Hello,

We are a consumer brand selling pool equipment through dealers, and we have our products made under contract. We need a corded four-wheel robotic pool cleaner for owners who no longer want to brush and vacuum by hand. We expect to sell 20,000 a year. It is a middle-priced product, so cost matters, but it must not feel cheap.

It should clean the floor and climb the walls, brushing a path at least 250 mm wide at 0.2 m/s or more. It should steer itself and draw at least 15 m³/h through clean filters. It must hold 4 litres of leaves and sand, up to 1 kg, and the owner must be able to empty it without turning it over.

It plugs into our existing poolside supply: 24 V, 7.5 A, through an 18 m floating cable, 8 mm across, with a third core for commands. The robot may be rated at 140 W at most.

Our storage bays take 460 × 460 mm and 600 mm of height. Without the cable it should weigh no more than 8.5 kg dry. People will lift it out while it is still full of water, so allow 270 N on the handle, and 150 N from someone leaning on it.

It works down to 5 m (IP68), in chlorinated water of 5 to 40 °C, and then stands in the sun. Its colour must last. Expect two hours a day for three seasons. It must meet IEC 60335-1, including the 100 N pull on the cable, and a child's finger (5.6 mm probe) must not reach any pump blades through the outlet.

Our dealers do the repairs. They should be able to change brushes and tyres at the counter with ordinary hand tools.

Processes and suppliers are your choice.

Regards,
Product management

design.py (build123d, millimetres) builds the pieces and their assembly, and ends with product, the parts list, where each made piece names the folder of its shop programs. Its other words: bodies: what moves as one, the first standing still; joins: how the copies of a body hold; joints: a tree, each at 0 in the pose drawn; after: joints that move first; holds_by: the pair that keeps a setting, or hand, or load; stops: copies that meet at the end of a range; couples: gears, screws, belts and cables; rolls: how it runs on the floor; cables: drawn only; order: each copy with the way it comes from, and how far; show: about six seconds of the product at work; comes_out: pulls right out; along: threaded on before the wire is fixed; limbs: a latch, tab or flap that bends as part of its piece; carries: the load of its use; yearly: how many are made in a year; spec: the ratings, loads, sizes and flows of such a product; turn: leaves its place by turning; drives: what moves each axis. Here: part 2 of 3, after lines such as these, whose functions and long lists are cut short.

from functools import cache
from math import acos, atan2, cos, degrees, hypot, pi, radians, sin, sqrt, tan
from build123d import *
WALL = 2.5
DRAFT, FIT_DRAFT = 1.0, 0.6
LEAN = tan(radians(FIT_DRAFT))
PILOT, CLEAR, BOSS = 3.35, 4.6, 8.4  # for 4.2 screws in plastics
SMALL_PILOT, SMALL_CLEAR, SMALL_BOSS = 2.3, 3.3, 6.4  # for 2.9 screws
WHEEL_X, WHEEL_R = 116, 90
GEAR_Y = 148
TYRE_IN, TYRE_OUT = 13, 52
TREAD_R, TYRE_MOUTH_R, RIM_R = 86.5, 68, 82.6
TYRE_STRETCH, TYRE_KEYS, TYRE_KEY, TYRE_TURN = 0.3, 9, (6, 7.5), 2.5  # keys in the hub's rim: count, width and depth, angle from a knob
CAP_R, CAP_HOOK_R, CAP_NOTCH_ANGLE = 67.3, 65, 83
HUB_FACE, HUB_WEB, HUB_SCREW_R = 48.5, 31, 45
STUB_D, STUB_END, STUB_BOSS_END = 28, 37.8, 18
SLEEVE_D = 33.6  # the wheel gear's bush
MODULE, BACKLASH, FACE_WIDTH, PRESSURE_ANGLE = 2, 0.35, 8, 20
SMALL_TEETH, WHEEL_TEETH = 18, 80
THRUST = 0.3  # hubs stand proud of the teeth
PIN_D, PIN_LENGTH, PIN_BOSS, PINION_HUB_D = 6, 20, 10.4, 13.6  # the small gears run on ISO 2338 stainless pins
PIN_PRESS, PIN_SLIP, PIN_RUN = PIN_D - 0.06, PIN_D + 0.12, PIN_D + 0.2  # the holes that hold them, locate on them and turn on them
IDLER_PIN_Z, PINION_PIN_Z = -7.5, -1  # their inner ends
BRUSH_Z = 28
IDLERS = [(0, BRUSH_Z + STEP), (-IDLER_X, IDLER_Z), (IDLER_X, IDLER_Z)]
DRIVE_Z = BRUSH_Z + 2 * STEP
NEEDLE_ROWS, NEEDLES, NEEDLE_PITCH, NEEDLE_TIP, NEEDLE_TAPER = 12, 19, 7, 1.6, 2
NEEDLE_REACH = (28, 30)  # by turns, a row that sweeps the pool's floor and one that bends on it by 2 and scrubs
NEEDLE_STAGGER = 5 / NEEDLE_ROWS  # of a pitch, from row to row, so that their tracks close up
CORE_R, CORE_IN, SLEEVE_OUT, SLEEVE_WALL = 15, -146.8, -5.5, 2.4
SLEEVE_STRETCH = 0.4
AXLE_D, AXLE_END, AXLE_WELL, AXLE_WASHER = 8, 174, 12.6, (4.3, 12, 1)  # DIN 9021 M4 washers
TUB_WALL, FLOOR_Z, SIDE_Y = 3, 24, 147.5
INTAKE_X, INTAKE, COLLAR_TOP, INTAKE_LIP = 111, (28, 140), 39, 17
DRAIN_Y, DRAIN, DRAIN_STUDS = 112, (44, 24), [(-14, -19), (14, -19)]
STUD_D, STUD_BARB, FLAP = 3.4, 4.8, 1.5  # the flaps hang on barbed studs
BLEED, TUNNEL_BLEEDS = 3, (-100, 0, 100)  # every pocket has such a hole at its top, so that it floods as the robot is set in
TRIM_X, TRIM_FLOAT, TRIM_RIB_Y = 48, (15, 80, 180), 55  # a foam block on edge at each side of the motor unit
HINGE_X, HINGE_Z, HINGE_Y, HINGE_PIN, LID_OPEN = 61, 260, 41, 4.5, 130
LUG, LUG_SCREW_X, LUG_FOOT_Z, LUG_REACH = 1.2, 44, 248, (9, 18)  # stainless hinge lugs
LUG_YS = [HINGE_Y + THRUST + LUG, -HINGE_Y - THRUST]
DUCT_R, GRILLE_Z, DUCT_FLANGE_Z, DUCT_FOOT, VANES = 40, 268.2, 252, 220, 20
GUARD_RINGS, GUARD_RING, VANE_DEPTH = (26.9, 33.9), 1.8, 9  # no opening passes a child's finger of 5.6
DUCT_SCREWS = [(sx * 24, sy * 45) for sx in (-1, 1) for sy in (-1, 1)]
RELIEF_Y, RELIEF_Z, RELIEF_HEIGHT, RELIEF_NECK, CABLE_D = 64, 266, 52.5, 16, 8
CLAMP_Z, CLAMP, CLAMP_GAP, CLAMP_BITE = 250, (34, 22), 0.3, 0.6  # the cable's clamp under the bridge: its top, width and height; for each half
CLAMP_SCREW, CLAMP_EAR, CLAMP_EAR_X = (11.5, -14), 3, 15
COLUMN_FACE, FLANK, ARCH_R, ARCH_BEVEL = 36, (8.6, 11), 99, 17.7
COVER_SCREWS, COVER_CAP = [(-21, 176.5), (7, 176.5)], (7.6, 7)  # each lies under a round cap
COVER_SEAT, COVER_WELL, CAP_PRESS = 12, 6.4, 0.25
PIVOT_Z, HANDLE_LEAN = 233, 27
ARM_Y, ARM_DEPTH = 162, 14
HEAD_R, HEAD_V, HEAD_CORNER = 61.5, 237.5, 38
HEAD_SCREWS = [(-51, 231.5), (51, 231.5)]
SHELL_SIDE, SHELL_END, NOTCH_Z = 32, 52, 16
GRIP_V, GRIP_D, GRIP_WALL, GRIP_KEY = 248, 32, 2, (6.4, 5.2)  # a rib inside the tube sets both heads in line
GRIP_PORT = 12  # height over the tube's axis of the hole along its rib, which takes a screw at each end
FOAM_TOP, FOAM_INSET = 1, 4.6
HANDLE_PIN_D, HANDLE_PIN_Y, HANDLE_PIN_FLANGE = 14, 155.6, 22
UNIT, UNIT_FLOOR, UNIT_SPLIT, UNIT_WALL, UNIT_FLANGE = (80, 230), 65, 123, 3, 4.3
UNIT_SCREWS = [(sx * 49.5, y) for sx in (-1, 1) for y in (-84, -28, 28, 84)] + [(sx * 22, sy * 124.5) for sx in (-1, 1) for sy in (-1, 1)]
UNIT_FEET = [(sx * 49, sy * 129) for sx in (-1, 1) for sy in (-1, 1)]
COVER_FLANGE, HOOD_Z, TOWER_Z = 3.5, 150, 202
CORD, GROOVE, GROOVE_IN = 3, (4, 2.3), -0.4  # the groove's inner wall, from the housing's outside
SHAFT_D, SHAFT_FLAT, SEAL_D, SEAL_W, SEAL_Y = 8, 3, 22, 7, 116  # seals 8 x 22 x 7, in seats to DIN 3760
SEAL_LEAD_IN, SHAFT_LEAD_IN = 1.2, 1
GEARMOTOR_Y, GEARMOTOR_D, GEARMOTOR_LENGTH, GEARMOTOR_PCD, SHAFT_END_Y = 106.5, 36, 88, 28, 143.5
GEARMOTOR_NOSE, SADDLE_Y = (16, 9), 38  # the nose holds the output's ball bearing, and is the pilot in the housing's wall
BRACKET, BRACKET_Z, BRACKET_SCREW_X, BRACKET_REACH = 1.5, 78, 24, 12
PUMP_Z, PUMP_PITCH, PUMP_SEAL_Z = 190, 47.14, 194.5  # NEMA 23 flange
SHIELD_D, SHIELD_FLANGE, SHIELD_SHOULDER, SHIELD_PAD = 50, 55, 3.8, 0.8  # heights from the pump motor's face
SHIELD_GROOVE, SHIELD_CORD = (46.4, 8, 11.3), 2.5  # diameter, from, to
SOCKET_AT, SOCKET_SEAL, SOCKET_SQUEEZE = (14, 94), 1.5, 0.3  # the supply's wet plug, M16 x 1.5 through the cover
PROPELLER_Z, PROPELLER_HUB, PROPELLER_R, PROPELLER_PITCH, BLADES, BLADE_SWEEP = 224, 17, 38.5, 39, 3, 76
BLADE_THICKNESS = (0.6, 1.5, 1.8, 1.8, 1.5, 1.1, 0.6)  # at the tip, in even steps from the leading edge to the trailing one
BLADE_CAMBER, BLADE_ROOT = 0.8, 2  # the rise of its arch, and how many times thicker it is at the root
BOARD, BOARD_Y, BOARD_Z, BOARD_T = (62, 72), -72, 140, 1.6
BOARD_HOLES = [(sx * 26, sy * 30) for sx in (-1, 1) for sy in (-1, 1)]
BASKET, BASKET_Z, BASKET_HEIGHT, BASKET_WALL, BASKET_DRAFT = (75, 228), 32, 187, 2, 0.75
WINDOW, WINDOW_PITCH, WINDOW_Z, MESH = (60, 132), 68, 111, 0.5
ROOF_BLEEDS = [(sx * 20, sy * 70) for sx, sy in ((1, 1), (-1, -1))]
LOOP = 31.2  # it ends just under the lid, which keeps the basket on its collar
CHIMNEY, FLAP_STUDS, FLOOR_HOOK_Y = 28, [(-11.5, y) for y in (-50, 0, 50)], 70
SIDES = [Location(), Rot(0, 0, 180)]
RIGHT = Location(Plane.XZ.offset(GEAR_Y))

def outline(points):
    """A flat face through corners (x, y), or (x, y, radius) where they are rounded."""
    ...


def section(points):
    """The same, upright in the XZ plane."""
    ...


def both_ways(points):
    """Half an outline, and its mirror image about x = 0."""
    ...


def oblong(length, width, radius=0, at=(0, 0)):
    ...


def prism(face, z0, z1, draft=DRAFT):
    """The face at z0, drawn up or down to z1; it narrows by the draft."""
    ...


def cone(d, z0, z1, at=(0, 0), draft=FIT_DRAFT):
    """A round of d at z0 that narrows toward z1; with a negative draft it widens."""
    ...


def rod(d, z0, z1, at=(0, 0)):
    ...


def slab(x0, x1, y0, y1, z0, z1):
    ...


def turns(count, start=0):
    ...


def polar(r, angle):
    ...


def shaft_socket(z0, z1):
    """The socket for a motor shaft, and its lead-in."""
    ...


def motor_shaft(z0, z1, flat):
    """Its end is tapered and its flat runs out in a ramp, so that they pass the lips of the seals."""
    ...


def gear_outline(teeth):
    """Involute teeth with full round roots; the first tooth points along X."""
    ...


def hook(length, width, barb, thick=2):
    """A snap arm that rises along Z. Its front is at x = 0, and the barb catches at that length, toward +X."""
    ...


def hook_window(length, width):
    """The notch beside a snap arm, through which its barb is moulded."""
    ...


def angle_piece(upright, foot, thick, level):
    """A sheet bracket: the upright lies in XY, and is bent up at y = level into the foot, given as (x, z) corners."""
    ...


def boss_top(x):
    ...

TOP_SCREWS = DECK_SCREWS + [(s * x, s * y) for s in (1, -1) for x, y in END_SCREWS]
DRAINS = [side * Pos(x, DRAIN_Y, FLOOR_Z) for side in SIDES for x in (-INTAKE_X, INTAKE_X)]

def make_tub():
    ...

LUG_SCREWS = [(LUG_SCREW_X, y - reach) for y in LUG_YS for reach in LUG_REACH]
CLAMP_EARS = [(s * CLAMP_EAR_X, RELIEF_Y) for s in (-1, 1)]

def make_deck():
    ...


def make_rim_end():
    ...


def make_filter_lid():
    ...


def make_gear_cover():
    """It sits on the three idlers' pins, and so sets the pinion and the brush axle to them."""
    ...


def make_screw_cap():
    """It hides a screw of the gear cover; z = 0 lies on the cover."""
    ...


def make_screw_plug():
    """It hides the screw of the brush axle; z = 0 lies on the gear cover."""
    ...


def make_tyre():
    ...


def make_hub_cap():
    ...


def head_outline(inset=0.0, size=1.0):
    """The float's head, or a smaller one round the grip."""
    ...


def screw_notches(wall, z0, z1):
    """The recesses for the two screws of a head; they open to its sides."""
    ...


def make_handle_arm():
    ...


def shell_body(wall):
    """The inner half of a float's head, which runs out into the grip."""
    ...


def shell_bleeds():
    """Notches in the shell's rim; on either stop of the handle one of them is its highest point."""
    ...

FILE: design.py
def make_float_shell():
    at, skin = (0, GRIP_V), shell_body(WALL / 2)
    with BuildPart() as shell:
        add(shell_body(0))
        add(shell_body(WALL), mode=Mode.SUBTRACT)
        add([notch & skin for notch in screw_notches(2.2, NOTCH_Z, SHELL_END)])
        add(screw_notches(0, NOTCH_Z + WALL, SHELL_END + 0.1), mode=Mode.SUBTRACT)
        add([cone(BOSS, 0, NOTCH_Z, spot, -FIT_DRAFT) for spot in HEAD_SCREWS] + [cone(GRIP_D + 5, SHELL_END, SHELL_END + 14, at, DRAFT)])
        add([cone(PILOT + 0.15, 0, NOTCH_Z, spot) for spot in HEAD_SCREWS] + [cone(GRIP_D + 0.1, SHELL_END, SHELL_END + 14, at, -FIT_DRAFT)], mode=Mode.SUBTRACT)
        # The socket has a lead-in, and a fork for the tube's rib
        add(cone(GRIP_D + 1.6, SHELL_END + 14, SHELL_END + 12.8, at, 30), mode=Mode.SUBTRACT)
        add([prism(oblong(2.4, 2.6, 0, (s * (GRIP_KEY[0] / 2 + 1.3), GRIP_V + GRIP_D / 2 - GRIP_WALL - 3)), SHELL_END, SHELL_END + 4, 5) for s in (-1, 1)])
        add(rod(SMALL_CLEAR, SHELL_END - WALL - 1, SHELL_END + 1, (0, GRIP_V + GRIP_PORT)), mode=Mode.SUBTRACT)  # for the screw that holds the tube even without cement
        # Four ribs hold the foam, and their tongues locate the shell in the arm
        rib = Solid.extrude(Pos(0, 2, 0) * section([(1.5, 0), (WALL + 0.15, 0), (WALL + 0.6, -WALL), (FOAM_INSET - 0.3, -WALL), (FOAM_INSET - 0.1, FOAM_TOP), (13, FOAM_TOP), (13.6, SHELL_END), (1.5, SHELL_END)]), (0, -4, 0))
        rib &= prism(oblong(40, 2.3), SHELL_END, -WALL, FIT_DRAFT)
        edge = head_outline().outer_wire()
        for sx in (-1, 1):
            for start, way in (((sx * 14, HEAD_V), (0, 1)), ((0, HEAD_SCREWS[0][1]), polar(1, radians(sx * 50 - 90)))):
                spot = edge.intersect(Edge.make_line(start, Vector(start) + Vector(way) * 2 * HEAD_R)).vertex()
                add(Plane(tuple(spot), x_dir=-Vector(way), z_dir=(0, 0, 1)) * rib & (skin + slab(-HEAD_R, HEAD_R, 0, 300, -WALL, 0)))
        add(shell_bleeds(), mode=Mode.SUBTRACT)
    return shell.part


GRIP_LENGTH = 2 * (ARM_Y - SHELL_END)


def make_grip_tube():
    with BuildPart() as tube:
        with BuildSketch():
            Circle(GRIP_D / 2)
            Circle(GRIP_D / 2 - GRIP_WALL, mode=Mode.SUBTRACT)
            with Locations((0, GRIP_D / 2 - GRIP_WALL - GRIP_KEY[1])):
                Rectangle(GRIP_KEY[0], GRIP_KEY[1] + 1, align=(Align.CENTER, Align.MIN))
            with Locations((0, GRIP_PORT)):
                Circle((SMALL_PILOT + 0.1) / 2, mode=Mode.SUBTRACT)
        extrude(amount=GRIP_LENGTH / 2, both=True)
    return tube.part


RELIEF_BORE = [(CABLE_D / 2, RELIEF_HEIGHT), (CABLE_D / 2 + 0.45, 11), (5.2, 9), (5.4, -8)]


def make_strain_relief():
    with BuildPart() as relief:
        neck = RELIEF_NECK / 2
        revolve(section([(neck - 0.5, -8), (neck + 1.3, -3.3), (neck + 1.3, -WALL), (neck, -WALL), (neck, 0), (14, 0), (14, 5, 2), (11, 9), (9.4, RELIEF_HEIGHT, 0.8), *RELIEF_BORE]), Axis.Z)
        # Slots, crosswise by turns, let it bend with the cable
        for k in range(9):
            level = RELIEF_HEIGHT - 5.6 - k * 4.4
            for s in (-1, 1):
                if k % 2:
                    extrude(Plane.YZ * outline([(s * 1.6, level - 0.7), (s * 12, level - 1), (s * 12, level + 1), (s * 1.6, level + 0.7)]), 12, both=True, mode=Mode.SUBTRACT)
                else:
                    add([Plane.XZ * prism(oblong(11, 2, 0, (s * 7.1, level)), way, 0) for way in (-12, 12)], mode=Mode.SUBTRACT)
    return relief.part



def make_wheel_hub():
    back, front = TYRE_IN + WALL, HUB_WEB + WALL
    outer = lambda z: RIM_R - (z - back) * LEAN
    bore = lambda z: SLEEVE_D / 2 + 0.1 - (z - TYRE_IN) * LEAN
    with BuildPart() as hub:
        revolve(section([(bore(TYRE_IN), TYRE_IN), (19.1, TYRE_IN), (19.4, HUB_WEB), (79.7, HUB_WEB), (80, back), (outer(back), back), (outer(HUB_FACE), HUB_FACE),
                         (80, HUB_FACE), (79.7, front), (19.1, front), (19, STUB_END - 0.8), (bore(STUB_END - 0.8), STUB_END - 0.8)]), Axis.Z)
        rib = prism(oblong(66, 2, 0, (49, 0)), front, HUB_FACE, FIT_DRAFT) & Solid.extrude(Pos(0, 5, 0) * section([(18, front), (81, front), (81, HUB_FACE), (62, HUB_FACE), (50, 44.5), (18, STUB_END - 1.3)]), (0, -10, 0))
        add([turn * rib for turn in turns(9, 20)])
        spots = [polar(HUB_SCREW_R, radians(a)) for a in (0, 120, 240)]
        add([cone(BOSS, TYRE_IN, HUB_WEB, at, -FIT_DRAFT) for at in spots])
        add([cone(PILOT + 0.15, TYRE_IN, HUB_WEB, at) for at in spots], mode=Mode.SUBTRACT)
        add([turn * prism(oblong(7, TYRE_KEY[0] + 0.2, 0, (RIM_R - 1.5, 0)), HUB_FACE + 0.5, HUB_FACE - TYRE_KEY[1] - 0.3) for turn in turns(TYRE_KEYS)], mode=Mode.SUBTRACT)
        add([turn * slab(CAP_HOOK_R - 3.4, CAP_HOOK_R + 0.2, -8.2, 8.2, HUB_WEB, front) for turn in turns(3)], mode=Mode.SUBTRACT)
        add([turn * rod(BLEED, HUB_WEB, front, (77.5, 0)) for turn in turns(9)], mode=Mode.SUBTRACT)  # one between each two ribs lets out the air behind the tyre's lip
    return hub.part


def make_wheel_gear():
    """Gear, back flange and water-lubricated bush in one."""
    web, end = TYRE_IN - WALL, STUB_END - THRUST
    bore = lambda z: STUB_D / 2 + 0.15 - z * LEAN
    with BuildPart() as gear:
        extrude(gear_outline(WHEEL_TEETH), FACE_WIDTH)
        add(rod(150, 0, FACE_WIDTH), mode=Mode.SUBTRACT)
        revolve(section([(bore(-THRUST), -THRUST), (16.5, -THRUST), (16.7, web), (74.2, web, 1), (74.5, 0), (76.8, 0), (76.8, FACE_WIDTH), (76.6, TYRE_IN, 2),
                         (SLEEVE_D / 2, TYRE_IN), (SLEEVE_D / 2 - (end - TYRE_IN) * LEAN, end), (bore(end), end)]), Axis.Z)
        add([turn * prism(oblong(59, 1.6, 0, (45.5, 0)), web, 3) for turn in turns(6, 30)])
        with Locations((0, 0, TYRE_IN)), PolarLocations(HUB_SCREW_R, 3):
            Hole(CLEAR / 2)
    return gear.part


def make_wheel_retainer():
    floor, flange, r = STUB_BOSS_END, STUB_END + 0.1, STUB_D / 2 - 2.95
    with BuildPart() as retainer:
        revolve(section([(CLEAR / 2, floor), (r - 0.3, floor, 1.5), (r, flange), (18, flange), (18, flange + WALL), (r - 2.3, flange + WALL, 1), (r - 2.7, floor + WALL, 1), (CLEAR / 2, floor + WALL)]), Axis.Z)
        add(prism(oblong(4, 3, 0, (0, r + 0.7)), flange, flange - 2.9))  # this key keeps the wheel from working the screw loose
    return retainer.part


def gear_pocket(inner, z0, z1):
    """The ring that cores a small gear out from one side."""
    lean = abs(z1 - z0) * LEAN * 2
    return section([(inner, z0), (13, z0), (13 - lean, z1, 0.8), (inner + lean, z1, 0.8)])


def make_idler():
    hub = PIN_RUN / 2 + WALL
    with BuildPart() as idler:
        extrude(gear_outline(SMALL_TEETH), FACE_WIDTH)
        add(rod(2 * hub, -THRUST, FACE_WIDTH + THRUST))
        revolve(gear_pocket(hub, 0, 2.6), Axis.Z, mode=Mode.SUBTRACT)
        revolve(gear_pocket(hub, FACE_WIDTH, FACE_WIDTH - 2.6), Axis.Z, mode=Mode.SUBTRACT)
        add([rod(PIN_RUN, -THRUST, FACE_WIDTH + THRUST)] + [cone(PIN_RUN + 0.6, z, z + way * 0.5, draft=30) for z, way in ((-THRUST, 1), (FACE_WIDTH + THRUST, -1))], mode=Mode.SUBTRACT)
    return idler.part


PINION_IN, SOCKET_END = SEAL_Y + 2 * SEAL_W + SEAL_LEAD_IN + 0.6 - GEAR_Y, SHAFT_END_Y + 0.6 - GEAR_Y


def make_drive_pinion():
    """It runs on a pin under its teeth, which takes their force; the socket's play lets only torque through to the motor's shaft."""
    hub, top = PIN_RUN / 2 + WALL, FACE_WIDTH + THRUST
    with BuildPart() as pinion:
        extrude(gear_outline(SMALL_TEETH), FACE_WIDTH)
        add([cone(PINION_HUB_D + 0.1, 0, PINION_IN), rod(2 * hub, 0, top), rod(18, -THRUST, 0)])
        revolve(gear_pocket(hub, FACE_WIDTH, 2.6), Axis.Z, mode=Mode.SUBTRACT)
        add([*shaft_socket(PINION_IN, SOCKET_END), cone(PIN_RUN + 0.14, top, PINION_PIN_Z - 0.6), cone(PIN_RUN + 0.74, top, top - 0.6, draft=30)], mode=Mode.SUBTRACT)
    return pinion.part


def core_r(z):
    return CORE_R + z * LEAN


BUSH_R, BUSH_BEAD, BUSH_RAMP = 13.3, (0.3, 1.5), 0.6  # the bush clicks in behind a bead, which is ramped both ways to strip off its mould
BRUSH_BORE = AXLE_D + 0.2
BRUSH_BLEEDS = [polar(8.7, radians(a)) for a in (60, 180, 300)]  # at both ends of each core


def make_brush_core():
    """A tube with the brush gear at its outer end and a bearing at its inner end."""
    bore, bead = BRUSH_BORE / 2, FACE_WIDTH - BUSH_BEAD[1]
    with BuildPart() as core:
        extrude(gear_outline(SMALL_TEETH), FACE_WIDTH)
        add(rod(2 * BUSH_R + 0.6, 0, FACE_WIDTH), mode=Mode.SUBTRACT)
        revolve(section([(bore, CORE_IN), (core_r(CORE_IN), CORE_IN, 1), (CORE_R, 0), (CORE_R, FACE_WIDTH), (BUSH_R, FACE_WIDTH), (BUSH_R - BUSH_BEAD[0], bead + 0.4),
                         (BUSH_R - BUSH_BEAD[0], bead), (BUSH_R, bead - BUSH_RAMP), (BUSH_R, 0), (CORE_R - WALL, 0),
                         (core_r(CORE_IN) - WALL, CORE_IN + WALL, 1), (bore + 2.3, CORE_IN + WALL), (bore + 2.2, CORE_IN + 8), (bore, CORE_IN + 8)]), Axis.Z)
        add([rod(BLEED, CORE_IN, CORE_IN + WALL + 0.5, at) for at in BRUSH_BLEEDS], mode=Mode.SUBTRACT)
        # Six low ribs bite into the sleeve
        ribs = [turn * prism(oblong(2 * CORE_R + 0.9, 3.8), 0, -130, FIT_DRAFT) for turn in turns(6)[:3]]
        add([rib - cone(2 * CORE_R - WALL, 0, CORE_IN) for rib in ribs])
    return core.part


def make_brush_bush():
    bore, r, top = BRUSH_BORE / 2, BUSH_R + 0.02, FACE_WIDTH
    neck, step = BUSH_R - BUSH_BEAD[0] - 0.1, top - BUSH_BEAD[1] - 0.1
    with BuildPart() as bush:
        revolve(section([(bore, 0), (bore + 2.2, 0), (bore + 2.3, top - WALL), (r - 2.3, top - WALL), (r - 2.2, 0), (r - 0.3, 0), (r, 0.6),
                         (r, step - BUSH_RAMP), (neck, step + 0.2), (neck, top), (10, top), (10, top + THRUST), (bore, top + THRUST)]), Axis.Z)
        add([rod(BLEED, top - WALL, top + THRUST, at) for at in BRUSH_BLEEDS], mode=Mode.SUBTRACT)
    return bush.part


SLEEVE_IN = CORE_IN + 1.1


def make_brush_sleeve():
    """Soft needles in twelve rows; the sleeve is stretched on its core. They are slender, so that a long row on the floor takes only about 2 N off the wheels."""
    with BuildPart() as sleeve:
        add(cone(2 * (core_r(SLEEVE_OUT) + SLEEVE_WALL), SLEEVE_OUT, SLEEVE_IN))
        needles = [Plane.YZ * cone(NEEDLE_TIP, reach, core_r(SLEEVE_IN), (0, SLEEVE_OUT - 4), -NEEDLE_TAPER) for reach in NEEDLE_REACH]
        add([turn * Pos(0, 0, -NEEDLE_PITCH * (k + row * NEEDLE_STAGGER % 1)) * needles[row % 2] for row, turn in enumerate(turns(NEEDLE_ROWS, -90)) for k in range(NEEDLES)])
        add(cone(2 * (core_r(SLEEVE_OUT) - SLEEVE_STRETCH), SLEEVE_OUT, SLEEVE_IN), mode=Mode.SUBTRACT)
    return sleeve.part


AXLE_THREAD, AXLE_DRILL, AXLE_CHAMFER, AXLE_MOUTH = 13, 16, 0.5, 4.6


def make_brush_axle():
    with BuildPart() as axle:
        Cylinder(AXLE_D / 2, 2 * AXLE_END)
        chamfer(axle.edges().filter_by(GeomType.CIRCLE), AXLE_CHAMFER)
        hole = [(0, AXLE_END), (AXLE_MOUTH / 2, AXLE_END), (2, AXLE_END + 2 - AXLE_MOUTH / 2), (2, AXLE_END - AXLE_THREAD), (1.65, AXLE_END - AXLE_THREAD), (1.65, AXLE_END - AXLE_DRILL), (0, AXLE_END - AXLE_DRILL - 1)]
        for s in (-1, 1):
            revolve(section([(r, s * z) for r, z in hole]), Axis.Z, mode=Mode.SUBTRACT)
    return axle.part


def unit_plan(grow):
    return oblong(UNIT[0] + 2 * grow, UNIT[1] + 2 * grow, 12 + grow)


BRACKET_SCREWS = [(s * x, -s * (GEARMOTOR_Y + BRACKET - BRACKET_REACH)) for s in (1, -1) for x in (-BRACKET_SCREW_X, BRACKET_SCREW_X)]


SEAL_MOUTH = SEAL_Y + 2 * SEAL_W + SEAL_LEAD_IN
LOCATING_FEET = [(UNIT_FEET[2], 0), (UNIT_FEET[3], 1.5)]  # a square socket and a long one set the unit on its posts


def shaft_bore():
    """One core pin forms the gearmotor's pilot and the straight seat of its seals, so that they are concentric. Three crush ribs centre the nose in the pilot."""
    nose, seat = GEARMOTOR_NOSE[0] / 2, SEAL_D / 2
    with BuildPart() as bore:
        revolve(section([(0, SEAL_Y - 6), (nose + 0.2, SEAL_Y - 6), (nose + 0.2, SEAL_Y), (seat, SEAL_Y), (seat, SEAL_MOUTH - SEAL_LEAD_IN), (seat + 0.4, SEAL_MOUTH), (0, SEAL_MOUTH)]), Axis.Z)
        add([turn * rod(2, SEAL_Y - 6, SEAL_Y, (nose + 0.98, 0)) for turn in turns(3, 30)], mode=Mode.SUBTRACT)
    return bore.part


def make_motor_housing():
    floor, under = UNIT_FLOOR + UNIT_WALL, UNIT_SPLIT - UNIT_FLANGE
    with BuildPart() as room:
        add(prism(unit_plan(-UNIT_WALL), UNIT_SPLIT, floor))
        fillet(room.faces().sort_by(Axis.Z)[0].edges(), 2)
    with BuildPart() as housing:
        add(prism(unit_plan(0), UNIT_SPLIT, UNIT_FLOOR))
        fillet(housing.faces().sort_by(Axis.Z)[0].edges(), 5)
        add(prism(oblong(112, 272, 7), UNIT_SPLIT, under))
        add([cone(BOSS, UNIT_SPLIT - 16, under, at, -FIT_DRAFT) for at in UNIT_SCREWS])
        for side in SIDES:
            place = side * Plane.XZ.location * Pos(0, DRIVE_Z)
            add(place * cone(SEAL_D + 6.4, UNIT[1] / 2 - UNIT_WALL, SEAL_MOUTH))
            add(place * shaft_bore(), mode=Mode.SUBTRACT)
            extrude(side * (Plane.YZ * outline([(116, under), (137, under), (137, under + 0.4)])), 16, both=True, mode=Mode.SUBTRACT)
        add(room.part, mode=Mode.SUBTRACT)
        with BuildSketch(Plane.XY.offset(UNIT_SPLIT)):
            add(unit_plan(GROOVE_IN + GROOVE[0]))
            add(unit_plan(GROOVE_IN), mode=Mode.SUBTRACT)
        extrude(amount=-GROOVE[1], mode=Mode.SUBTRACT)
        add([cone(SMALL_BOSS, BRACKET_Z, floor, at, -FIT_DRAFT) for at in BRACKET_SCREWS])
        # A saddle carries the tail of each gearmotor
        add([prism(oblong(26, 2.2, 0, (0, s * SADDLE_Y)), floor, DRIVE_Z - 12, FIT_DRAFT) - Plane.XZ * rod(GEARMOTOR_D - 0.2, -50, 50, (0, DRIVE_Z)) for s in (-1, 1)])
        for at, run in LOCATING_FEET:
            socket = lambda d: oblong(d, d + run, d / 2 - 2, at)
            add(prism(socket(BOSS + 4.4), under - 3, under, -FIT_DRAFT))
            add([prism(socket(BOSS + 0.15), under, under - 3, -FIT_DRAFT), prism(socket(BOSS + 0.15), under - 2, under - 3, -30)], mode=Mode.SUBTRACT)
        add([cone(SMALL_PILOT + 0.1, BRACKET_Z, floor, at) for at in BRACKET_SCREWS] + [cone(PILOT + 0.2, UNIT_SPLIT, UNIT_SPLIT - 14, at) for at in UNIT_SCREWS], mode=Mode.SUBTRACT)
        add([rod(CLEAR + 0.4, under, UNIT_SPLIT, at) for at in UNIT_FEET], mode=Mode.SUBTRACT)
    return housing.part


def hood(wall):
    """The cover's hood and the tower of the pump motor, less a wall."""
    with BuildPart() as low:
        add(prism(unit_plan(-2.8 - wall), UNIT_SPLIT, HOOD_Z + UNIT_WALL - wall))
        fillet(low.faces().sort_by(Axis.Z)[-1].edges(), 4.5 - wall)
    with BuildPart() as body:
        add(prism(oblong(UNIT[0] - 4.6 - 2 * wall, 73 - 2 * wall, 11 - wall), UNIT_SPLIT, TOWER_Z + UNIT_WALL - wall))
        fillet(body.faces().sort_by(Axis.Z)[-1].edges(), 4.5 - wall)
        add(low.part)
    return body.part


PUMP_SCREWS = [(sx * PUMP_PITCH / 2, sy * PUMP_PITCH / 2) for sx in (-1, 1) for sy in (-1, 1)]
BOARD_SCREWS = [(x, BOARD_Y + y) for x, y in BOARD_HOLES]


def make_motor_cover():
    mouth = PUMP_Z + SHIELD_SHOULDER
    with BuildPart() as cover:
        add([hood(0), prism(oblong(109, 259, 32), UNIT_SPLIT, UNIT_SPLIT + COVER_FLANGE)])
        add(hood(UNIT_WALL), mode=Mode.SUBTRACT)
        # A spigot at each end locates it in the housing
        add([prism(oblong(44, 2.4, 0, (0, s * (UNIT[1] / 2 - UNIT_WALL - 1.35))), UNIT_SPLIT, UNIT_SPLIT - 2.8, 2) for s in (-1, 1)])
        # A sleeve with a lead-in takes the end shield and its O-ring
        add(cone(SHIELD_FLANGE + 0.2, TOWER_Z + 0.5, mouth))
        add([cone(SHIELD_D + 0.45, mouth, TOWER_Z + UNIT_WALL), cone(SHIELD_D + 1.6, mouth, mouth + 2, draft=20), rod(16.2, HOOD_Z, HOOD_Z + 5, SOCKET_AT)], mode=Mode.SUBTRACT)
        add([cone(BOSS, PUMP_Z, TOWER_Z + 1, at, -FIT_DRAFT) for at in PUMP_SCREWS] + [cone(SMALL_BOSS, BOARD_Z + BOARD_T, HOOD_Z + 1, at, -FIT_DRAFT) for at in BOARD_SCREWS])
        add([cone(PILOT + 0.15, PUMP_Z, TOWER_Z + 0.5, at) for at in PUMP_SCREWS] + [cone(SMALL_PILOT + 0.1, BOARD_Z + BOARD_T, HOOD_Z + 0.6, at) for at in BOARD_SCREWS], mode=Mode.SUBTRACT)
        add([rod(CLEAR + 0.4, UNIT_SPLIT, UNIT_SPLIT + COVER_FLANGE, at) for at in UNIT_SCREWS], mode=Mode.SUBTRACT)
    return cover.part


SHIELD_TOP, SHIELD_SEAT = PUMP_SEAL_Z - PUMP_Z + 2 * SEAL_W, PUMP_SEAL_Z - PUMP_Z
SHIELD_PILOT, SHIELD_RECESS, SHIELD_LIP, SHIELD_FOOT, SHIELD_HOLE = 38.2, 2, 41, 0.3, 10  # on the NEMA 23 pilot of 38.1
SHIELD_BORE = SEAL_D + 0.06  # 22 H8 once it is anodised


def make_end_shield():
    """It holds the pump's seals, and leads the motor's heat into the water; z = 0 is the motor's face."""
    r, top, (groove, low, high) = SHIELD_D / 2, SHIELD_TOP, SHIELD_GROOVE
    with BuildPart() as shield:
        revolve(section([(0, SHIELD_FOOT), (SHIELD_LIP / 2, SHIELD_FOOT), (SHIELD_LIP / 2, SHIELD_PAD), (SHIELD_FLANGE / 2, SHIELD_PAD), (SHIELD_FLANGE / 2, SHIELD_SHOULDER), (r, SHIELD_SHOULDER),
                         (r, low), (groove / 2, low), (groove / 2, high), (r, high), (r, top - 0.5), (r - 0.5, top), (0, top)]), Axis.Z)
        revolve(section([(0, 0), (SHIELD_PILOT / 2, 0), (SHIELD_PILOT / 2, SHIELD_RECESS), (SHIELD_HOLE / 2, SHIELD_RECESS), (SHIELD_HOLE / 2, SHIELD_SEAT),
                         (SHIELD_BORE / 2, SHIELD_SEAT), (SHIELD_BORE / 2, top - 1), (SHIELD_BORE / 2 + 0.4, top), (0, top)]), Axis.Z, mode=Mode.SUBTRACT)
    return shield.part


GEARMOTOR_SCREWS = [polar(GEARMOTOR_PCD / 2, radians(a)) for a in (45, 135, 225, 315)]
BRACKET_LEVEL = BRACKET_Z - DRIVE_Z
BRACKET_UPRIGHT = both_ways([(30, BRACKET_LEVEL + 2 * BRACKET), (30, -8, 4), (13, 18, 4)])
BRACKET_FOOT = both_ways([(30, 2 * BRACKET), (30, BRACKET_REACH + 6, 3)])
BRACKET_HOLES = [(0, 0, GEARMOTOR_NOSE[0] + 0.4)] + [(x, y, 3.4) for x, y in GEARMOTOR_SCREWS]


def make_motor_bracket():
    with BuildPart() as bracket:
        add(angle_piece(outline(BRACKET_UPRIGHT), BRACKET_FOOT, BRACKET, BRACKET_LEVEL))
        add([rod(d, 0, BRACKET, (x, y)) for x, y, d in BRACKET_HOLES], mode=Mode.SUBTRACT)
        add([Plane.XZ * rod(SMALL_CLEAR + 0.3, 10, 30, (x, BRACKET_REACH)) for x in (-BRACKET_SCREW_X, BRACKET_SCREW_X)], mode=Mode.SUBTRACT)
    return bracket.part


LUG_LEVEL, LUG_X = LUG_FOOT_Z - HINGE_Z, LUG_SCREW_X - HINGE_X
LUG_UPRIGHT = [(LUG_X - 5.5, LUG_LEVEL + 2 * LUG), (LUG_X + 5.5, LUG_LEVEL + 2 * LUG), (LUG_X + 5.5, -8), (4.6, -4, 3), (4.6, 4.6, 4), (-3, 4.6, 4), (LUG_X - 5.5, -5, 2)]
LUG_FOOT = [(LUG_X - 5.5, 2 * LUG), (LUG_X + 5.5, 2 * LUG), (LUG_X + 5.5, LUG_REACH[1] + 4.2, 3), (LUG_X - 5.5, LUG_REACH[1] + 4.2, 3)]
LUG_EYE = HINGE_PIN + 0.25


def make_hinge_lug():
    with BuildPart() as lug:
        add(angle_piece(outline(LUG_UPRIGHT), LUG_FOOT, LUG, LUG_LEVEL))
        add([rod(LUG_EYE, 0, LUG), *(Plane.XZ * rod(SMALL_CLEAR, 5, 15, (LUG_X, reach)) for reach in LUG_REACH)], mode=Mode.SUBTRACT)
    return lug.part


def blade(sides, reach=PROPELLER_R, past=0.0):
    """One cambered blade; sides gives, in even steps from its leading edge, how far it lies above and below its middle."""
    faces = []
    for k, (above, below) in enumerate(sides):
        angle = (BLADE_SWEEP + 2 * past) * (k / (len(sides) - 1) - 0.5)
        z = 8 + PROPELLER_PITCH * angle / 360 + BLADE_CAMBER * ((2 * angle / BLADE_SWEEP) ** 2 - 0.5)
        faces.append(Rot(0, 0, angle) * section([(6, z - below * BLADE_ROOT), (reach, z - below), (reach, z + above), (6, z + above * BLADE_ROOT)]))
    return Solid.make_loft([face.outer_wire() for face in faces])


def make_propeller():
    with BuildPart() as propeller:
        revolve(section([(0, 0), (7.3, 0), (7.45, 8), (7.3, PROPELLER_HUB, 2), (0, PROPELLER_HUB)]), Axis.Z)
        add([turn * blade([(t / 2, t / 2) for t in BLADE_THICKNESS]) for turn in turns(BLADES)])
        add([*shaft_socket(0, 14), rod(4.5, 14, PROPELLER_HUB)], mode=Mode.SUBTRACT)
    return propeller.part


def make_outlet_grille():
    """The duct round the propeller, with the grille at its top."""
    top, flange = GRILLE_Z - DUCT_FLANGE_Z, WALL
    foot = DUCT_FOOT - DUCT_FLANGE_Z
    with BuildPart() as grille:
        revolve(section([(DUCT_R, top), (DUCT_R + 2.35, top), (DUCT_R + 2.55, flange), (DUCT_R + 4.3, flange), (DUCT_R + 4.3, 0), (DUCT_R + 3.3, 0), (DUCT_R + 2.95, foot), (DUCT_R + 1.9, foot), (DUCT_R + 0.5, foot + 3)]), Axis.Z)
        add([turn * prism(oblong(DUCT_R - 9, 2, 0, (DUCT_R / 2 + 5.5, 0)), top, top - VANE_DEPTH) for turn in turns(VANES)] + [cone(24, top, top - VANE_DEPTH, draft=DRAFT)])
        add([cone(2 * r + GUARD_RING, top, top - VANE_DEPTH, draft=DRAFT) - cone(2 * r - GUARD_RING, top, top - VANE_DEPTH, draft=-DRAFT) for r in GUARD_RINGS])
        add(cone(19.5, top - VANE_DEPTH, top - WALL, draft=DRAFT), mode=Mode.SUBTRACT)
        for x, y in DUCT_SCREWS:
            ear = outline([(DUCT_R + 1, -7), (hypot(x, y) + 5, -5, 4), (hypot(x, y) + 5, 5, 4), (DUCT_R + 1, 7)])
            extrude(Rot(0, 0, degrees(atan2(y, x))) * ear, flange)
            add(rod(SMALL_CLEAR, 0, flange, (x, y)), mode=Mode.SUBTRACT)
    return grille.part


def make_handle_pin():
    """Its shank is keyed in the arm, and turns in the deck."""
    seat, r = ARM_Y - HANDLE_PIN_Y, HANDLE_PIN_D / 2
    with BuildPart() as pin:
        with BuildSketch():
            Circle(HANDLE_PIN_FLANGE / 2)
        extrude(amount=-2.8)
        add(cone(HANDLE_PIN_D + 0.1, 0, seat + 8))
        add([cone(9.4, -2.8, seat - WALL), cone(9.4, seat + 8, seat), rod(SMALL_CLEAR, 0, seat), prism(oblong(2 * r + 2, 2.1), seat + 8, seat + 0.7, FIT_DRAFT)], mode=Mode.SUBTRACT)
    return pin.part


def make_handle_float():
    """Closed-cell foam in the arm's half of a head."""
    with BuildPart() as foam:
        add([prism(head_outline(FOAM_INSET), 0, WALL - ARM_DEPTH, 2), prism(head_outline(FOAM_INSET), 0, FOAM_TOP, 3)])
        fillet(foam.faces().sort_by(Axis.Z)[0].edges(), 6.5)
        add([notch for way in (-1, 1) for notch in screw_notches(3.2, 0, way * 25)], mode=Mode.SUBTRACT)
    return foam.part


def make_trim_float():
    """Closed-cell foam; it stands between ribs of the tub, and the motor housing's bosses keep it down."""
    with BuildPart() as foam:
        Box(*TRIM_FLOAT)
    return foam.part


def make_cable_clamp():
    """One of two like halves. The cable runs along Y, down from y = 0; z = 0 is its axis."""
    (width, high), (x, y), r = CLAMP, CLAMP_SCREW, CABLE_D / 2 + 0.1
    face = CLAMP_GAP + WALL
    with BuildPart() as half:
        add([slab(-width, width, -2 * high, high, 0, face), Plane.XZ * rod(2 * (r + WALL), -1, high + 1)])
        # An ear with two gussets, slotted for the screw into the deck
        reach = CLAMP_EAR_X + 5
        add(prism(oblong(16, 2 * CLAMP_EAR + 0.2), face, reach, FIT_DRAFT))
        gusset = Plane.YZ * prism(outline([(-1, face), (-1, reach - 1), (-CLAMP_EAR, reach - 1), (-10, face)]), -10, 10, 0)
        add([gusset & prism(oblong(2, 40, 0, (s * 6.8, 0)), face, reach, FIT_DRAFT) for s in (-1, 1)])
        add(prism(oblong(width, high, 3, (0, CLAMP_EAR_X * LEAN - high / 2)), CLAMP_GAP, reach, FIT_DRAFT), mode=Mode.INTERSECT)
        add(Plane.XZ * prism(oblong(CLEAR, 16, CLEAR / 2 - 0.1, (0, CLAMP_EAR_X + 8 - CLEAR / 2)), -1, CLAMP_EAR + 1, 0), mode=Mode.SUBTRACT)
        add(cone(BOSS, face, face + 13, (x, y)))
        add([cone(PILOT + 0.2, CLAMP_GAP, face + 13, (x, y)), rod(CLEAR, 0, face, (-x, y))], mode=Mode.SUBTRACT)
        # Three ribs in the channel bite into the cable's jacket
        bites = [point for v in (5, 11, 17) for point in ((r, -v + 1.2), (CABLE_D / 2 - CLAMP_BITE, -v + 0.5), (CABLE_D / 2 - CLAMP_BITE, -v - 0.5), (r, -v - 1.2))]
        revolve(outline([(0, 1), (r, 1), *bites, (r, -high - 1), (0, -high - 1)]), Axis.Y, mode=Mode.SUBTRACT)
    return half.part


def basket_body(wall):
    with BuildPart() as body:
        add(prism(oblong(BASKET[0] - 2 * wall, BASKET[1] - 2 * wall, 10 - wall), 0, BASKET_HEIGHT - wall, BASKET_DRAFT))
        fillet(body.faces().sort_by(Axis.Z)[-1].edges(), 4 - wall)
    return body.part


FLOOR_HOOK, FLOOR_CATCH, CATCH_PAD = (13, 14), (20, 20), 9  # length and width of the floor's two hooks and of its thumb catch; the height of its pad
FLOOR_HOOK_X, CATCH_BARB, CATCH_BEND = BASKET[0] / 2 - BASKET_WALL - 0.3, 2.2, 7

FLOOR_HOOKS, CATCH = [SIDES[1] * Pos(FLOOR_HOOK_X, y, 0) for y in (-FLOOR_HOOK_Y, FLOOR_HOOK_Y)], Pos(FLOOR_HOOK_X - 0.2, 0, 0)
FLOOR_TAB = (30, 9)


def basket_windows(outer):
    """In one long side: three for the mesh, and one for the floor's catch in the outer side, or two for its hooks in the inner."""
    faces = [oblong(*WINDOW, 5, (k * WINDOW_PITCH, WINDOW_Z)) for k in (-1, 0, 1)]
    if outer:
        faces += [oblong(FLOOR_CATCH[1] + 1, CATCH_PAD + 6, 0, (0, FLOOR_CATCH[0] + CATCH_PAD / 2 + 2.9))]
    else:
        faces += [oblong(FLOOR_HOOK[1] + 1, 5, 0, (y, FLOOR_HOOK[0] + 2.4)) for y in (-FLOOR_HOOK_Y, FLOOR_HOOK_Y)]
    return [Plane.YZ * prism(face, BASKET[0] / 2 - 6, BASKET[0] / 2 + 1, 0) for face in faces]


def loop_eye():
    return outline(both_ways([(48, BASKET_HEIGHT + 3, 1), (38, BASKET_HEIGHT + LOOP - 9, 5)]))


def make_filter_basket():
    with BuildPart() as basket:
        add(basket_body(0))
        add(basket_body(BASKET_WALL), mode=Mode.SUBTRACT)
        add([side * window for side, outer in zip(SIDES, (True, False)) for window in basket_windows(outer)], mode=Mode.SUBTRACT)
        add([rod(BLEED, BASKET_HEIGHT - BASKET_WALL, BASKET_HEIGHT, at) for at in ROOF_BLEEDS], mode=Mode.SUBTRACT)
        # A loop on top to lift it by
        loop = Plane.YZ * prism(outline(both_ways([(62, BASKET_HEIGHT), (46, BASKET_HEIGHT + LOOP, 10)])) - loop_eye(), -2, 2, 0)
        add(loop & prism(oblong(3, 140), BASKET_HEIGHT, BASKET_HEIGHT + LOOP + 1, FIT_DRAFT))
    return basket.part


def chimney(wall, z0):
    return prism(oblong(INTAKE[0] + 5.6 + 2 * wall, INTAKE[1] + 5.6 + 2 * wall, 7.8 + wall), z0, CHIMNEY - BASKET_WALL + wall, FIT_DRAFT)


def thumb_catch():
    """A snap arm whose barb is a pad that lies flush in the basket's window; about 4 N press it free."""
    length, width = FLOOR_CATCH
    lean, top = length * LEAN, length + CATCH_PAD + 7.5
    with BuildPart() as arm:
        extrude(section([(-1.7 - lean, 0), (-lean, 0), (0, length), (CATCH_BARB, length), (CATCH_BARB - 0.2, length + CATCH_PAD), (-0.1, length + CATCH_PAD + 5), (-0.2, top), (-1.5, top)]), width, both=True)
        add(prism(oblong(20, width), 0, top, FIT_DRAFT), mode=Mode.INTERSECT)
    return arm.part


FLOOR_SNAPS = [(place, FLOOR_HOOK) for place in FLOOR_HOOKS] + [(CATCH, FLOOR_CATCH)]


def make_basket_floor():
    """Its chimney keeps the dirt in. To empty the basket, a thumb presses the catch: that side drops, and the floor tilts off the two hooks opposite."""
    with BuildPart() as floor:
        with BuildSketch():
            add(oblong(*BASKET, 10))
            RectangleRounded(FLOOR_TAB[0], BASKET[1] + 2 * FLOOR_TAB[1], 5)  # a tab at each end to pull it by
        extrude(amount=-BASKET_WALL)
        inside = [size - 2 * BASKET_WALL - 0.5 for size in BASKET]
        add(prism(oblong(*inside, 7.8), 0, 3, 2) - prism(oblong(inside[0] - 3.4, inside[1] - 3.4, 6.1), 3, 0, 2))
        add([place * slab(-4, 2, -width / 2 - 2, width / 2 + 2, 0, 4) for place, (_, width) in FLOOR_SNAPS], mode=Mode.SUBTRACT)
        add([chimney(BASKET_WALL, 0), CATCH * thumb_catch()] + [place * hook(*FLOOR_HOOK, 1.0, 1.6) for place in FLOOR_HOOKS])
        add([chimney(0, -BASKET_WALL), prism(oblong(23, 136, 4, (4, 0)), CHIMNEY - 3, CHIMNEY, 0)], mode=Mode.SUBTRACT)
        add([place * (hook_window(*size) & slab(-5, 20, -20, 20, -7, 2)) for place, size in FLOOR_SNAPS], mode=Mode.SUBTRACT)
        add([rod(STUD_D + 0.1, CHIMNEY - BASKET_WALL, CHIMNEY, at) for at in FLAP_STUDS], mode=Mode.SUBTRACT)
    return floor.part


MESH_SIZE = (2 * WINDOW_PITCH + WINDOW[0] + 10, WINDOW[1] + 10, 3)
INTAKE_FLAP, DRAIN_FLAP = (37, 144, 6), (54, 44, 10)
DRAIN_FLAP_AT = (0, -4)


def make_filter_mesh():
    with BuildPart() as mesh:
        with BuildSketch():
            RectangleRounded(*MESH_SIZE)
        extrude(amount=MESH)
    return mesh.part


def flap(size, studs, wall, at=(0, 0)):
    """A soft flap under z = 0, with studs that are pulled through a wall."""
    with BuildPart() as rubber:
        with BuildSketch():
            with Locations(at):
                RectangleRounded(*size)
        extrude(amount=-FLAP)
        stud = section([(0, 0), (STUD_D / 2, 0), (STUD_D / 2, wall), (STUD_BARB / 2, wall), (STUD_BARB / 2, wall + 0.6), (1.2, wall + 2.6), (0, wall + 2.6)])
        with Locations(studs):
            add(Solid.revolve(stud, 360, Axis.Z))
    return rubber.part


def make_intake_flap():
    return flap(INTAKE_FLAP, FLAP_STUDS, BASKET_WALL)


def make_drain_flap():
    return flap(DRAIN_FLAP, DRAIN_STUDS, TUB_WALL, DRAIN_FLAP_AT)


BOARD_CORNER, BOARD_HOLE = 4, 3.2


def make_control_board():
    with BuildPart() as board:
        with BuildSketch():
            RectangleRounded(*BOARD, BOARD_CORNER)
            with Locations(BOARD_HOLES):
                Circle(BOARD_HOLE / 2, mode=Mode.SUBTRACT)
        extrude(amount=BOARD_T)
    return board.part


# Bought parts, by their outside

def make_gearmotor():
    """Planetary gearhead, motor and encoder cap; z = 0 is its face."""
    r, nose, long = GEARMOTOR_D / 2, GEARMOTOR_NOSE[0] / 2, GEARMOTOR_NOSE[1]
    with BuildPart() as case:
        revolve(section([(0, -GEARMOTOR_LENGTH), (r - 3, -GEARMOTOR_LENGTH, 1), (r - 3, -78), (r - 0.2, -78, 1), (r - 0.2, -30), (r, -30), (r, 0),
                         (nose, 0), (nose, long - 0.8), (nose - 0.6, long), (SHAFT_D / 2 + 0.03, long), (SHAFT_D / 2 + 0.03, -20), (0, -20)]), Axis.Z)
        with Locations(GEARMOTOR_SCREWS):
            Hole(1.5, 7)
    return case.part


def make_gearmotor_shaft():
    end = SHAFT_END_Y - GEARMOTOR_Y
    with BuildPart() as shaft:
        add(motor_shaft(-19.9, end, 12.2))
    return shaft.part


PUMP_FLANGE, PUMP_D, PUMP_LENGTH = 5, 52, 68


def make_pump_motor():
    with BuildPart() as motor:
        extrude(oblong(57, 57, 5), -PUMP_FLANGE)
        revolve(section([(0, 1.6), (19.05, 1.6), (19.05, 0), (PUMP_D / 2, 0), (PUMP_D / 2, -PUMP_LENGTH, 3), (0, -PUMP_LENGTH)]), Axis.Z)
        add([rod(SHAFT_D + 0.06, -55, 2), rod(30, -50, -10)] + [rod(5, -PUMP_FLANGE, 0, at) for at in PUMP_SCREWS], mode=Mode.SUBTRACT)
    return motor.part


PUMP_SHAFT_END = PROPELLER_Z + 14 - PUMP_Z


def make_pump_rotor():
    with BuildPart() as rotor:
        add([motor_shaft(-54.9, PUMP_SHAFT_END, 15), rod(29, -49.8, -10.2)])
        add(rod(4, PUMP_SHAFT_END - 11, PUMP_SHAFT_END), mode=Mode.SUBTRACT)
    return rotor.part


def make_shaft_seal():
    r = SHAFT_D / 2
    with BuildPart() as seal:
        revolve(section([(r + 0.6, 0), (SEAL_D / 2 + 0.1, 0), (SEAL_D / 2 + 0.1, SEAL_W), (SEAL_D / 2 - 1.6, SEAL_W), (SEAL_D / 2 - 1.6, 2), (r + 2.4, 2), (r + 2.4, 6), (r + 0.5, 6), (r - 0.15, 4.8), (r + 0.6, 3)]), Axis.Z)
    return seal.part


def make_housing_o_ring():
    with BuildPart() as ring:
        path = unit_plan(GROOVE_IN + CORD / 2 - 0.05).outer_wire()
        with BuildSketch(Plane(path @ 0, z_dir=path % 0)):
            Circle(CORD / 2)
        sweep(path=path)
    return ring.part


def ring(bore, outside, thick):
    with BuildPart() as flat:
        with BuildSketch():
            Circle(outside / 2)
            Circle(bore / 2, mode=Mode.SUBTRACT)
        extrude(amount=thick)
    return flat.part


def make_axle_washer():
    return ring(*AXLE_WASHER)


def make_thermal_pad():
    return ring(SHIELD_LIP + 0.5, SHIELD_FLANGE, 1)


def make_socket_seal():
    return ring(16, 20, SOCKET_SEAL)


def make_shield_o_ring():
    with BuildPart() as o_ring:
        Torus((SHIELD_GROOVE[0] - 0.4 + SHIELD_CORD) / 2, SHIELD_CORD / 2)
    return o_ring.part


SOCKET_THREAD, SOCKET_FLANGE, COUPLING, SUPPLY_PLUG = 12, 3.5, (18, 9), 40  # the coupling's thread is M18 x 1
SOCKET_Z = HOOD_Z + UNIT_WALL + SOCKET_SEAL - SOCKET_SQUEEZE
PLUG_Z = SOCKET_Z + SOCKET_FLANGE + COUPLING[1]


def make_supply_socket():
    """z = 0 lies on its sealing ring; a key in its mouth lets the plug in one way only."""
    top = SOCKET_FLANGE + COUPLING[1]
    with BuildPart() as socket:
        with BuildSketch():
            RegularPolygon(11, 6, major_radius=False)
        extrude(amount=SOCKET_FLANGE)
        add([rod(16, -SOCKET_THREAD, 0), rod(COUPLING[0], SOCKET_FLANGE, top)])
        add(rod(13, SOCKET_FLANGE, top) - slab(5.2, 7, -1, 1, 0, top), mode=Mode.SUBTRACT)
    return socket.part


def make_supply_plug():
    """With its coupling ring and cable nut; z = 0 lies on the socket's mouth."""
    with BuildPart() as plug:
        revolve(section([(0, -7), (6.4, -7), (6.4, 0), (COUPLING[0] / 2, 0), (COUPLING[0] / 2, -7), (12, -7), (12, 6), (9.5, 6), (9.5, SUPPLY_PLUG - 8), (6.5, SUPPLY_PLUG),
                         (CABLE_D / 2, SUPPLY_PLUG), (CABLE_D / 2, SUPPLY_PLUG - 10), (0, SUPPLY_PLUG - 10)]), Axis.Z)
        add(slab(5, 7, -1.2, 1.2, -7, 0), mode=Mode.SUBTRACT)
    return plug.part


def make_gear_pin():
    with BuildPart() as pin:
        add(rod(PIN_D, 0, PIN_LENGTH))
        chamfer(pin.edges().filter_by(GeomType.CIRCLE), 0.6)
    return pin.part


LEAD_END = CLAMP_Z - CLAMP[1] - 6


def make_supply_lead():
    with BuildPart() as cable:
        add(rod(CABLE_D, LEAD_END, RELIEF_Z + RELIEF_HEIGHT))
    return cable.part


def make_socket_nut():
    with BuildPart() as nut:
        with BuildSketch():
            RegularPolygon(11, 6, major_radius=False)
            Circle(8, mode=Mode.SUBTRACT)
        extrude(amount=5)
    return nut.part


def pan_screw(d, length, head, height, point):
    """A pan head screw with a cross recess; z = 0 is the face under its head."""
    with BuildPart() as screw:
        revolve(section([(0, -length), (d * (0.1 if point > 1 else 0.38), -length), (d / 2, point - length), (d / 2, 0), (head / 2, 0), (head / 2, height, height * 0.6), (0, height)]), Axis.Z)
        add([turn * prism(oblong(d, d / 4), height, height * 0.4, 6) for turn in (Location(), Rot(0, 0, 90))], mode=Mode.SUBTRACT)
    return screw.part


def make_screw():
    return pan_screw(4.2, 16, 8, 3.4, 3.4)


def make_small_screw():
    return pan_screw(2.9, 9.5, 5.5, 2.4, 2.3)


def make_motor_screw():
    return pan_screw(3, 6, 5.6, 2.4, 0.4)


def make_shaft_screw():
    return pan_screw(4, 12, 8, 3.1, 0.5)


def meshing(driver, follower):
    """The angle at which a gear (x, z, teeth) meshes with its driver (x, z, teeth, angle)."""
    way = degrees(atan2(follower[1] - driver[1], follower[0] - driver[0]))
    return way + 180 - 180 / follower[2] - (driver[3] - way) * driver[2] / follower[2]


BRUSH_PHASE = 100
IDLER_PHASES = [meshing((0, BRUSH_Z, SMALL_TEETH, BRUSH_PHASE), (*at, SMALL_TEETH)) for at in IDLERS]
PINION_PHASE = meshing((*IDLERS[0], SMALL_TEETH, IDLER_PHASES[0]), (0, DRIVE_Z, SMALL_TEETH))
WHEEL_PHASES = [meshing((*IDLERS[k], SMALL_TEETH, IDLER_PHASES[k]), (x, WHEEL_R, WHEEL_TEETH)) for k, x in ((1, -WHEEL_X), (2, WHEEL_X))]
WHEEL_PHASES = [a + round((CAP_NOTCH_ANGLE - a) * WHEEL_TEETH / 360) * 360 / WHEEL_TEETH for a in WHEEL_PHASES]

FLIP = Rot(0, 180, 0)
FLANKS = [side * RIGHT for side in SIDES]
STUBS = [flank * Pos(x, WHEEL_R) for flank in FLANKS for x in (-WHEEL_X, WHEEL_X)]
WHEELS = [stub * Rot(0, 0, a) for stub, a in zip(STUBS, WHEEL_PHASES * 2)]
BRUSHES = [flank * Pos(0, BRUSH_Z) for flank in FLANKS]
MOTORS = [side * Plane.XZ.offset(GEARMOTOR_Y).location * Pos(0, DRIVE_Z) for side in SIDES]
HANDLE = Pos(0, 0, PIVOT_Z) * Rot(0, -HANDLE_LEAN, 0)
ARMS = [HANDLE * side * Plane.XZ.offset(ARM_Y).location for side in SIDES]
BASKETS = [side * Pos(INTAKE_X, 0, BASKET_Z) for side in SIDES]
MESH_PLACE = Pos(BASKET[0] / 2 - BASKET_WALL, 0, 0) * Rot(0, -BASKET_DRAFT, 0) * Pos(-MESH, 0, WINDOW_Z) * Plane.YZ.location
LUGS = [side * Plane.XZ.offset(-y).location * Pos(HINGE_X, HINGE_Z) for side in SIDES for y in LUG_YS]
CLAMPS = [Pos(0, RELIEF_Y, CLAMP_Z) * side * Plane.YZ.location for side in SIDES]
PLUGS = {"supply": (-22, 15), "pump": (22, 15), "right": (24, -11), "left": (-24, -11)}  # on the board, whose parts hang downward

if __name__ == "__main__":
    screw, small_screw, motor_screw, shaft_screw, seal = make_screw(), make_small_screw(), make_motor_screw(), make_shaft_screw(), make_shaft_seal()
    rim_end, lid, lug, gear_cover, screw_plug, drain_flap = make_rim_end(), make_filter_lid(), make_hinge_lug(), make_gear_cover(), make_screw_plug(), make_drain_flap()
    tyre, hub, wheel_gear, cap, retainer = make_tyre(), make_wheel_hub(), make_wheel_gear(), make_hub_cap(), make_wheel_retainer()
    pinion, idler, core, bush, sleeve = make_drive_pinion(), make_idler(), make_brush_core(), make_brush_bush(), make_brush_sleeve()
    gearmotor, gearmotor_shaft, bracket = make_gearmotor(), make_gearmotor_shaft(), make_motor_bracket()
    arm, shell, foam, handle_pin = make_handle_arm(), make_float_shell(), make_handle_float(), make_handle_pin()
    gear_pin, screw_cap, clamp, trim_float = make_gear_pin(), make_screw_cap(), make_cable_clamp(), make_trim_float()
    basket, basket_floor, mesh, intake_flap = make_filter_basket(), make_basket_floor(), make_filter_mesh(), make_intake_flap()
    assembly = Compound(children=[
        Location() * make_tub(),  # Tub-1
        Location() * make_deck(),  # Deck-1
        *[side * rim_end for side in SIDES],  # Rim end
        *[Pos(x, y, boss_top(x) + WALL) * screw for x, y in TOP_SCREWS],  # Deck screw
        *[side * lid for side in SIDES],  # Filter lid
        *[place * lug for place in LUGS],  # Hinge lug
        *[side * Pos(*at, LUG_FOOT_Z) * FLIP * small_screw for side in SIDES for at in LUG_SCREWS],  # Lug screw
        Pos(0, 0, DUCT_FLANGE_Z) * make_outlet_grille(),  # Outlet grille-1
        *[Pos(*at, DUCT_FLANGE_Z) * FLIP * small_screw for at in DUCT_SCREWS],  # Grille screw
        Pos(0, RELIEF_Y, RELIEF_Z) * make_strain_relief(),  # Strain relief-1
        *[place * drain_flap for place in DRAINS],  # Drain flap
        *[side * Pos(TRIM_X, 0, FLOOR_Z + TUB_WALL + TRIM_FLOAT[1] / 2) * Rot(90, 0, 0) * trim_float for side in SIDES],  # Trim float
        *[flank * gear_cover for flank in FLANKS],  # Gear cover
        *[flank * Pos(*at, COVER_SEAT + WALL) * small_screw for flank in FLANKS for at in COVER_SCREWS],  # Gear cover screw
        *[flank * Pos(*at, COLUMN_FACE) * screw_cap for flank in FLANKS for at in COVER_SCREWS],  # Screw cap
        *[flank * Pos(*at, IDLER_PIN_Z) * gear_pin for flank in FLANKS for at in IDLERS],  # Idler pin
        *[flank * Pos(0, DRIVE_Z, PINION_PIN_Z) * gear_pin for flank in FLANKS],  # Pinion pin
        *[wheel * Rot(0, 0, -TYRE_TURN) * tyre for wheel in WHEELS],  # Tyre
        *[wheel * hub for wheel in WHEELS],  # Wheel hub
        *[wheel * wheel_gear for wheel in WHEELS],  # Wheel gear
        *[wheel * turn * Pos(HUB_SCREW_R, 0, TYRE_IN - WALL) * FLIP * screw for wheel in WHEELS for turn in turns(3)],  # Hub screw
        *[wheel * cap for wheel in WHEELS],  # Hub cap
        *[stub * retainer for stub in STUBS],  # Wheel retainer
        *[stub * Pos(0, 0, STUB_BOSS_END + WALL) * screw for stub in STUBS],  # Retainer screw
        *[flank * Pos(0, DRIVE_Z) * Rot(0, 0, PINION_PHASE) * pinion for flank in FLANKS],  # Drive pinion
        *[flank * Pos(*at) * Rot(0, 0, a) * idler for flank in FLANKS for at, a in zip(IDLERS, IDLER_PHASES)],  # Idler
        *[place * Rot(0, 0, BRUSH_PHASE) * core for place in BRUSHES],  # Brush core
        *[place * bush for place in BRUSHES],  # Brush bush
        *[place * sleeve for place in BRUSHES],  # Brush sleeve
        BRUSHES[0] * Pos(0, 0, -GEAR_Y) * make_brush_axle(),  # Brush axle-1
        *[place * Pos(0, 0, AXLE_END - GEAR_Y) * make_axle_washer() for place in BRUSHES],  # Axle washer
        *[place * Pos(0, 0, AXLE_END - GEAR_Y + AXLE_WASHER[2]) * shaft_screw for place in BRUSHES],  # Axle screw with locking patch
        *[place * Pos(0, 0, COLUMN_FACE) * screw_plug for place in BRUSHES],  # Screw plug
        Location() * make_motor_housing(),  # Motor housing-1
        Location() * make_motor_cover(),  # Motor cover-1
        Pos(0, 0, UNIT_SPLIT - GROOVE[1] / 2) * make_housing_o_ring(),  # Housing O-ring-1
        *[Pos(*at, UNIT_SPLIT + COVER_FLANGE) * screw for at in UNIT_SCREWS],  # Housing screw
        *[Pos(*at, UNIT_SPLIT) * screw for at in UNIT_FEET],  # Mounting screw
        *[place * gearmotor for place in MOTORS],  # Gearmotor
        *[place * Rot(0, 0, PINION_PHASE) * gearmotor_shaft for place in MOTORS],  # Gearmotor shaft
        *[place * Pos(0, 0, BRACKET) * FLIP * bracket for place in MOTORS],  # Motor bracket
        *[place * Pos(*at, BRACKET) * motor_screw for place in MOTORS for at in GEARMOTOR_SCREWS],  # Gearmotor screw with locking patch
        *[Pos(*at, BRACKET_Z + BRACKET) * small_screw for at in BRACKET_SCREWS],  # Bracket screw
        *[place * Pos(0, 0, SEAL_Y - GEARMOTOR_Y + k * SEAL_W) * seal for place in MOTORS for k in (0, 1)],  # Shaft seal
        *[Pos(0, 0, PUMP_SEAL_Z + k * SEAL_W) * seal for k in (0, 1)],  # Pump seal
        Pos(0, 0, PUMP_Z) * make_end_shield(),  # End shield-1
        Pos(0, 0, PUMP_Z + sum(SHIELD_GROOVE[1:]) / 2) * make_shield_o_ring(),  # Shield O-ring-1
        Pos(0, 0, PUMP_Z - 0.1) * make_thermal_pad(),  # Thermal pad-1
        Pos(0, 0, PUMP_Z) * make_pump_motor(),  # Pump motor-1
        Pos(0, 0, PUMP_Z) * make_pump_rotor(),  # Pump rotor-1
        *[Pos(*at, PUMP_Z - PUMP_FLANGE) * FLIP * screw for at in PUMP_SCREWS],  # Pump screw
        Pos(0, 0, PROPELLER_Z) * make_propeller(),  # Propeller-1
        Pos(0, 0, PROPELLER_Z + PROPELLER_HUB) * shaft_screw,  # Propeller screw with locking patch-1
        Pos(0, BOARD_Y, BOARD_Z + BOARD_T) * FLIP * make_control_board(),  # Control board-1
        *[Pos(*at, BOARD_Z) * FLIP * small_screw for at in BOARD_SCREWS],  # Board screw
        Pos(*SOCKET_AT, HOOD_Z + UNIT_WALL - SOCKET_SQUEEZE / 2) * make_socket_seal(),  # Socket seal-1
        Pos(*SOCKET_AT, SOCKET_Z) * make_supply_socket(),  # Supply socket-1
        Pos(*SOCKET_AT, HOOD_Z - 5) * make_socket_nut(),  # Socket nut-1
        Pos(*SOCKET_AT, PLUG_Z) * make_supply_plug(),  # Supply plug-1
        Pos(0, RELIEF_Y) * make_supply_lead(),  # Supply lead-1
        *[place * clamp for place in CLAMPS],  # Cable clamp
        *[place * Pos(-CLAMP_SCREW[0], CLAMP_SCREW[1], CLAMP_GAP + WALL) * screw for place in CLAMPS],  # Clamp screw
        *[Pos(*at, CLAMP_Z - CLAMP_EAR) * FLIP * screw for at in CLAMP_EARS],  # Clamp screw
        *[place * arm for place in ARMS],  # Handle arm
        *[place * FLIP * shell for place in ARMS],  # Float shell
        *[place * FLIP * foam for place in ARMS],  # Handle float
        ARMS[0] * Pos(0, GRIP_V, -ARM_Y) * make_grip_tube(),  # Grip tube-1
        *[place * Pos(0, GRIP_V + GRIP_PORT, WALL - SHELL_END) * small_screw for place in ARMS],  # Grip screw
        *[place * Pos(*at, WALL) * screw for place in ARMS for at in HEAD_SCREWS],  # Handle screw
        *[place * Pos(0, 0, HANDLE_PIN_Y - ARM_Y) * handle_pin for place in ARMS],  # Handle pin
        *[place * Pos(0, 0, -WALL) * FLIP * small_screw for place in ARMS],  # Pin screw
        *[place * basket for place in BASKETS],  # Filter basket
        *[place * basket_floor for place in BASKETS],  # Basket floor
        *[place * side * MESH_PLACE * mesh for place in BASKETS for side in SIDES],  # Filter mesh
        *[place * Pos(0, 0, CHIMNEY) * Rot(180, 0, 0) * intake_flap for place in BASKETS],  # Intake flap
    ])


def copies(name, first, last=None):
    return [f"{name}-{k}" for k in range(first, (last or first) + 1)]


def put(names, way=None, travel=40):
    return {"put": names, "from": way, "travel": travel} if way else {"put": names}


def made(name, material, finish):
    return {name: {"folder": name.lower().replace(" ", "_"), "material": material, "finish": finish}}


def stainless(size, *names):
    return {name: {"bought": size, "material": "stainless steel 316", "finish": "stainless steel"} for name in names}


def hinge(name, at, axis=(0, 1, 0), **more):
    return {"name": name, "type": "hinge", "on": "frame", "moves": name, "at": list(at), "axis": list(axis), **more}


def mesh_of(follower, driver, follower_copy, driver_copy, ratio=1.0):
    return {"follows": follower, "drive": driver, "ratio": -ratio, "between": [follower_copy, driver_copy]}
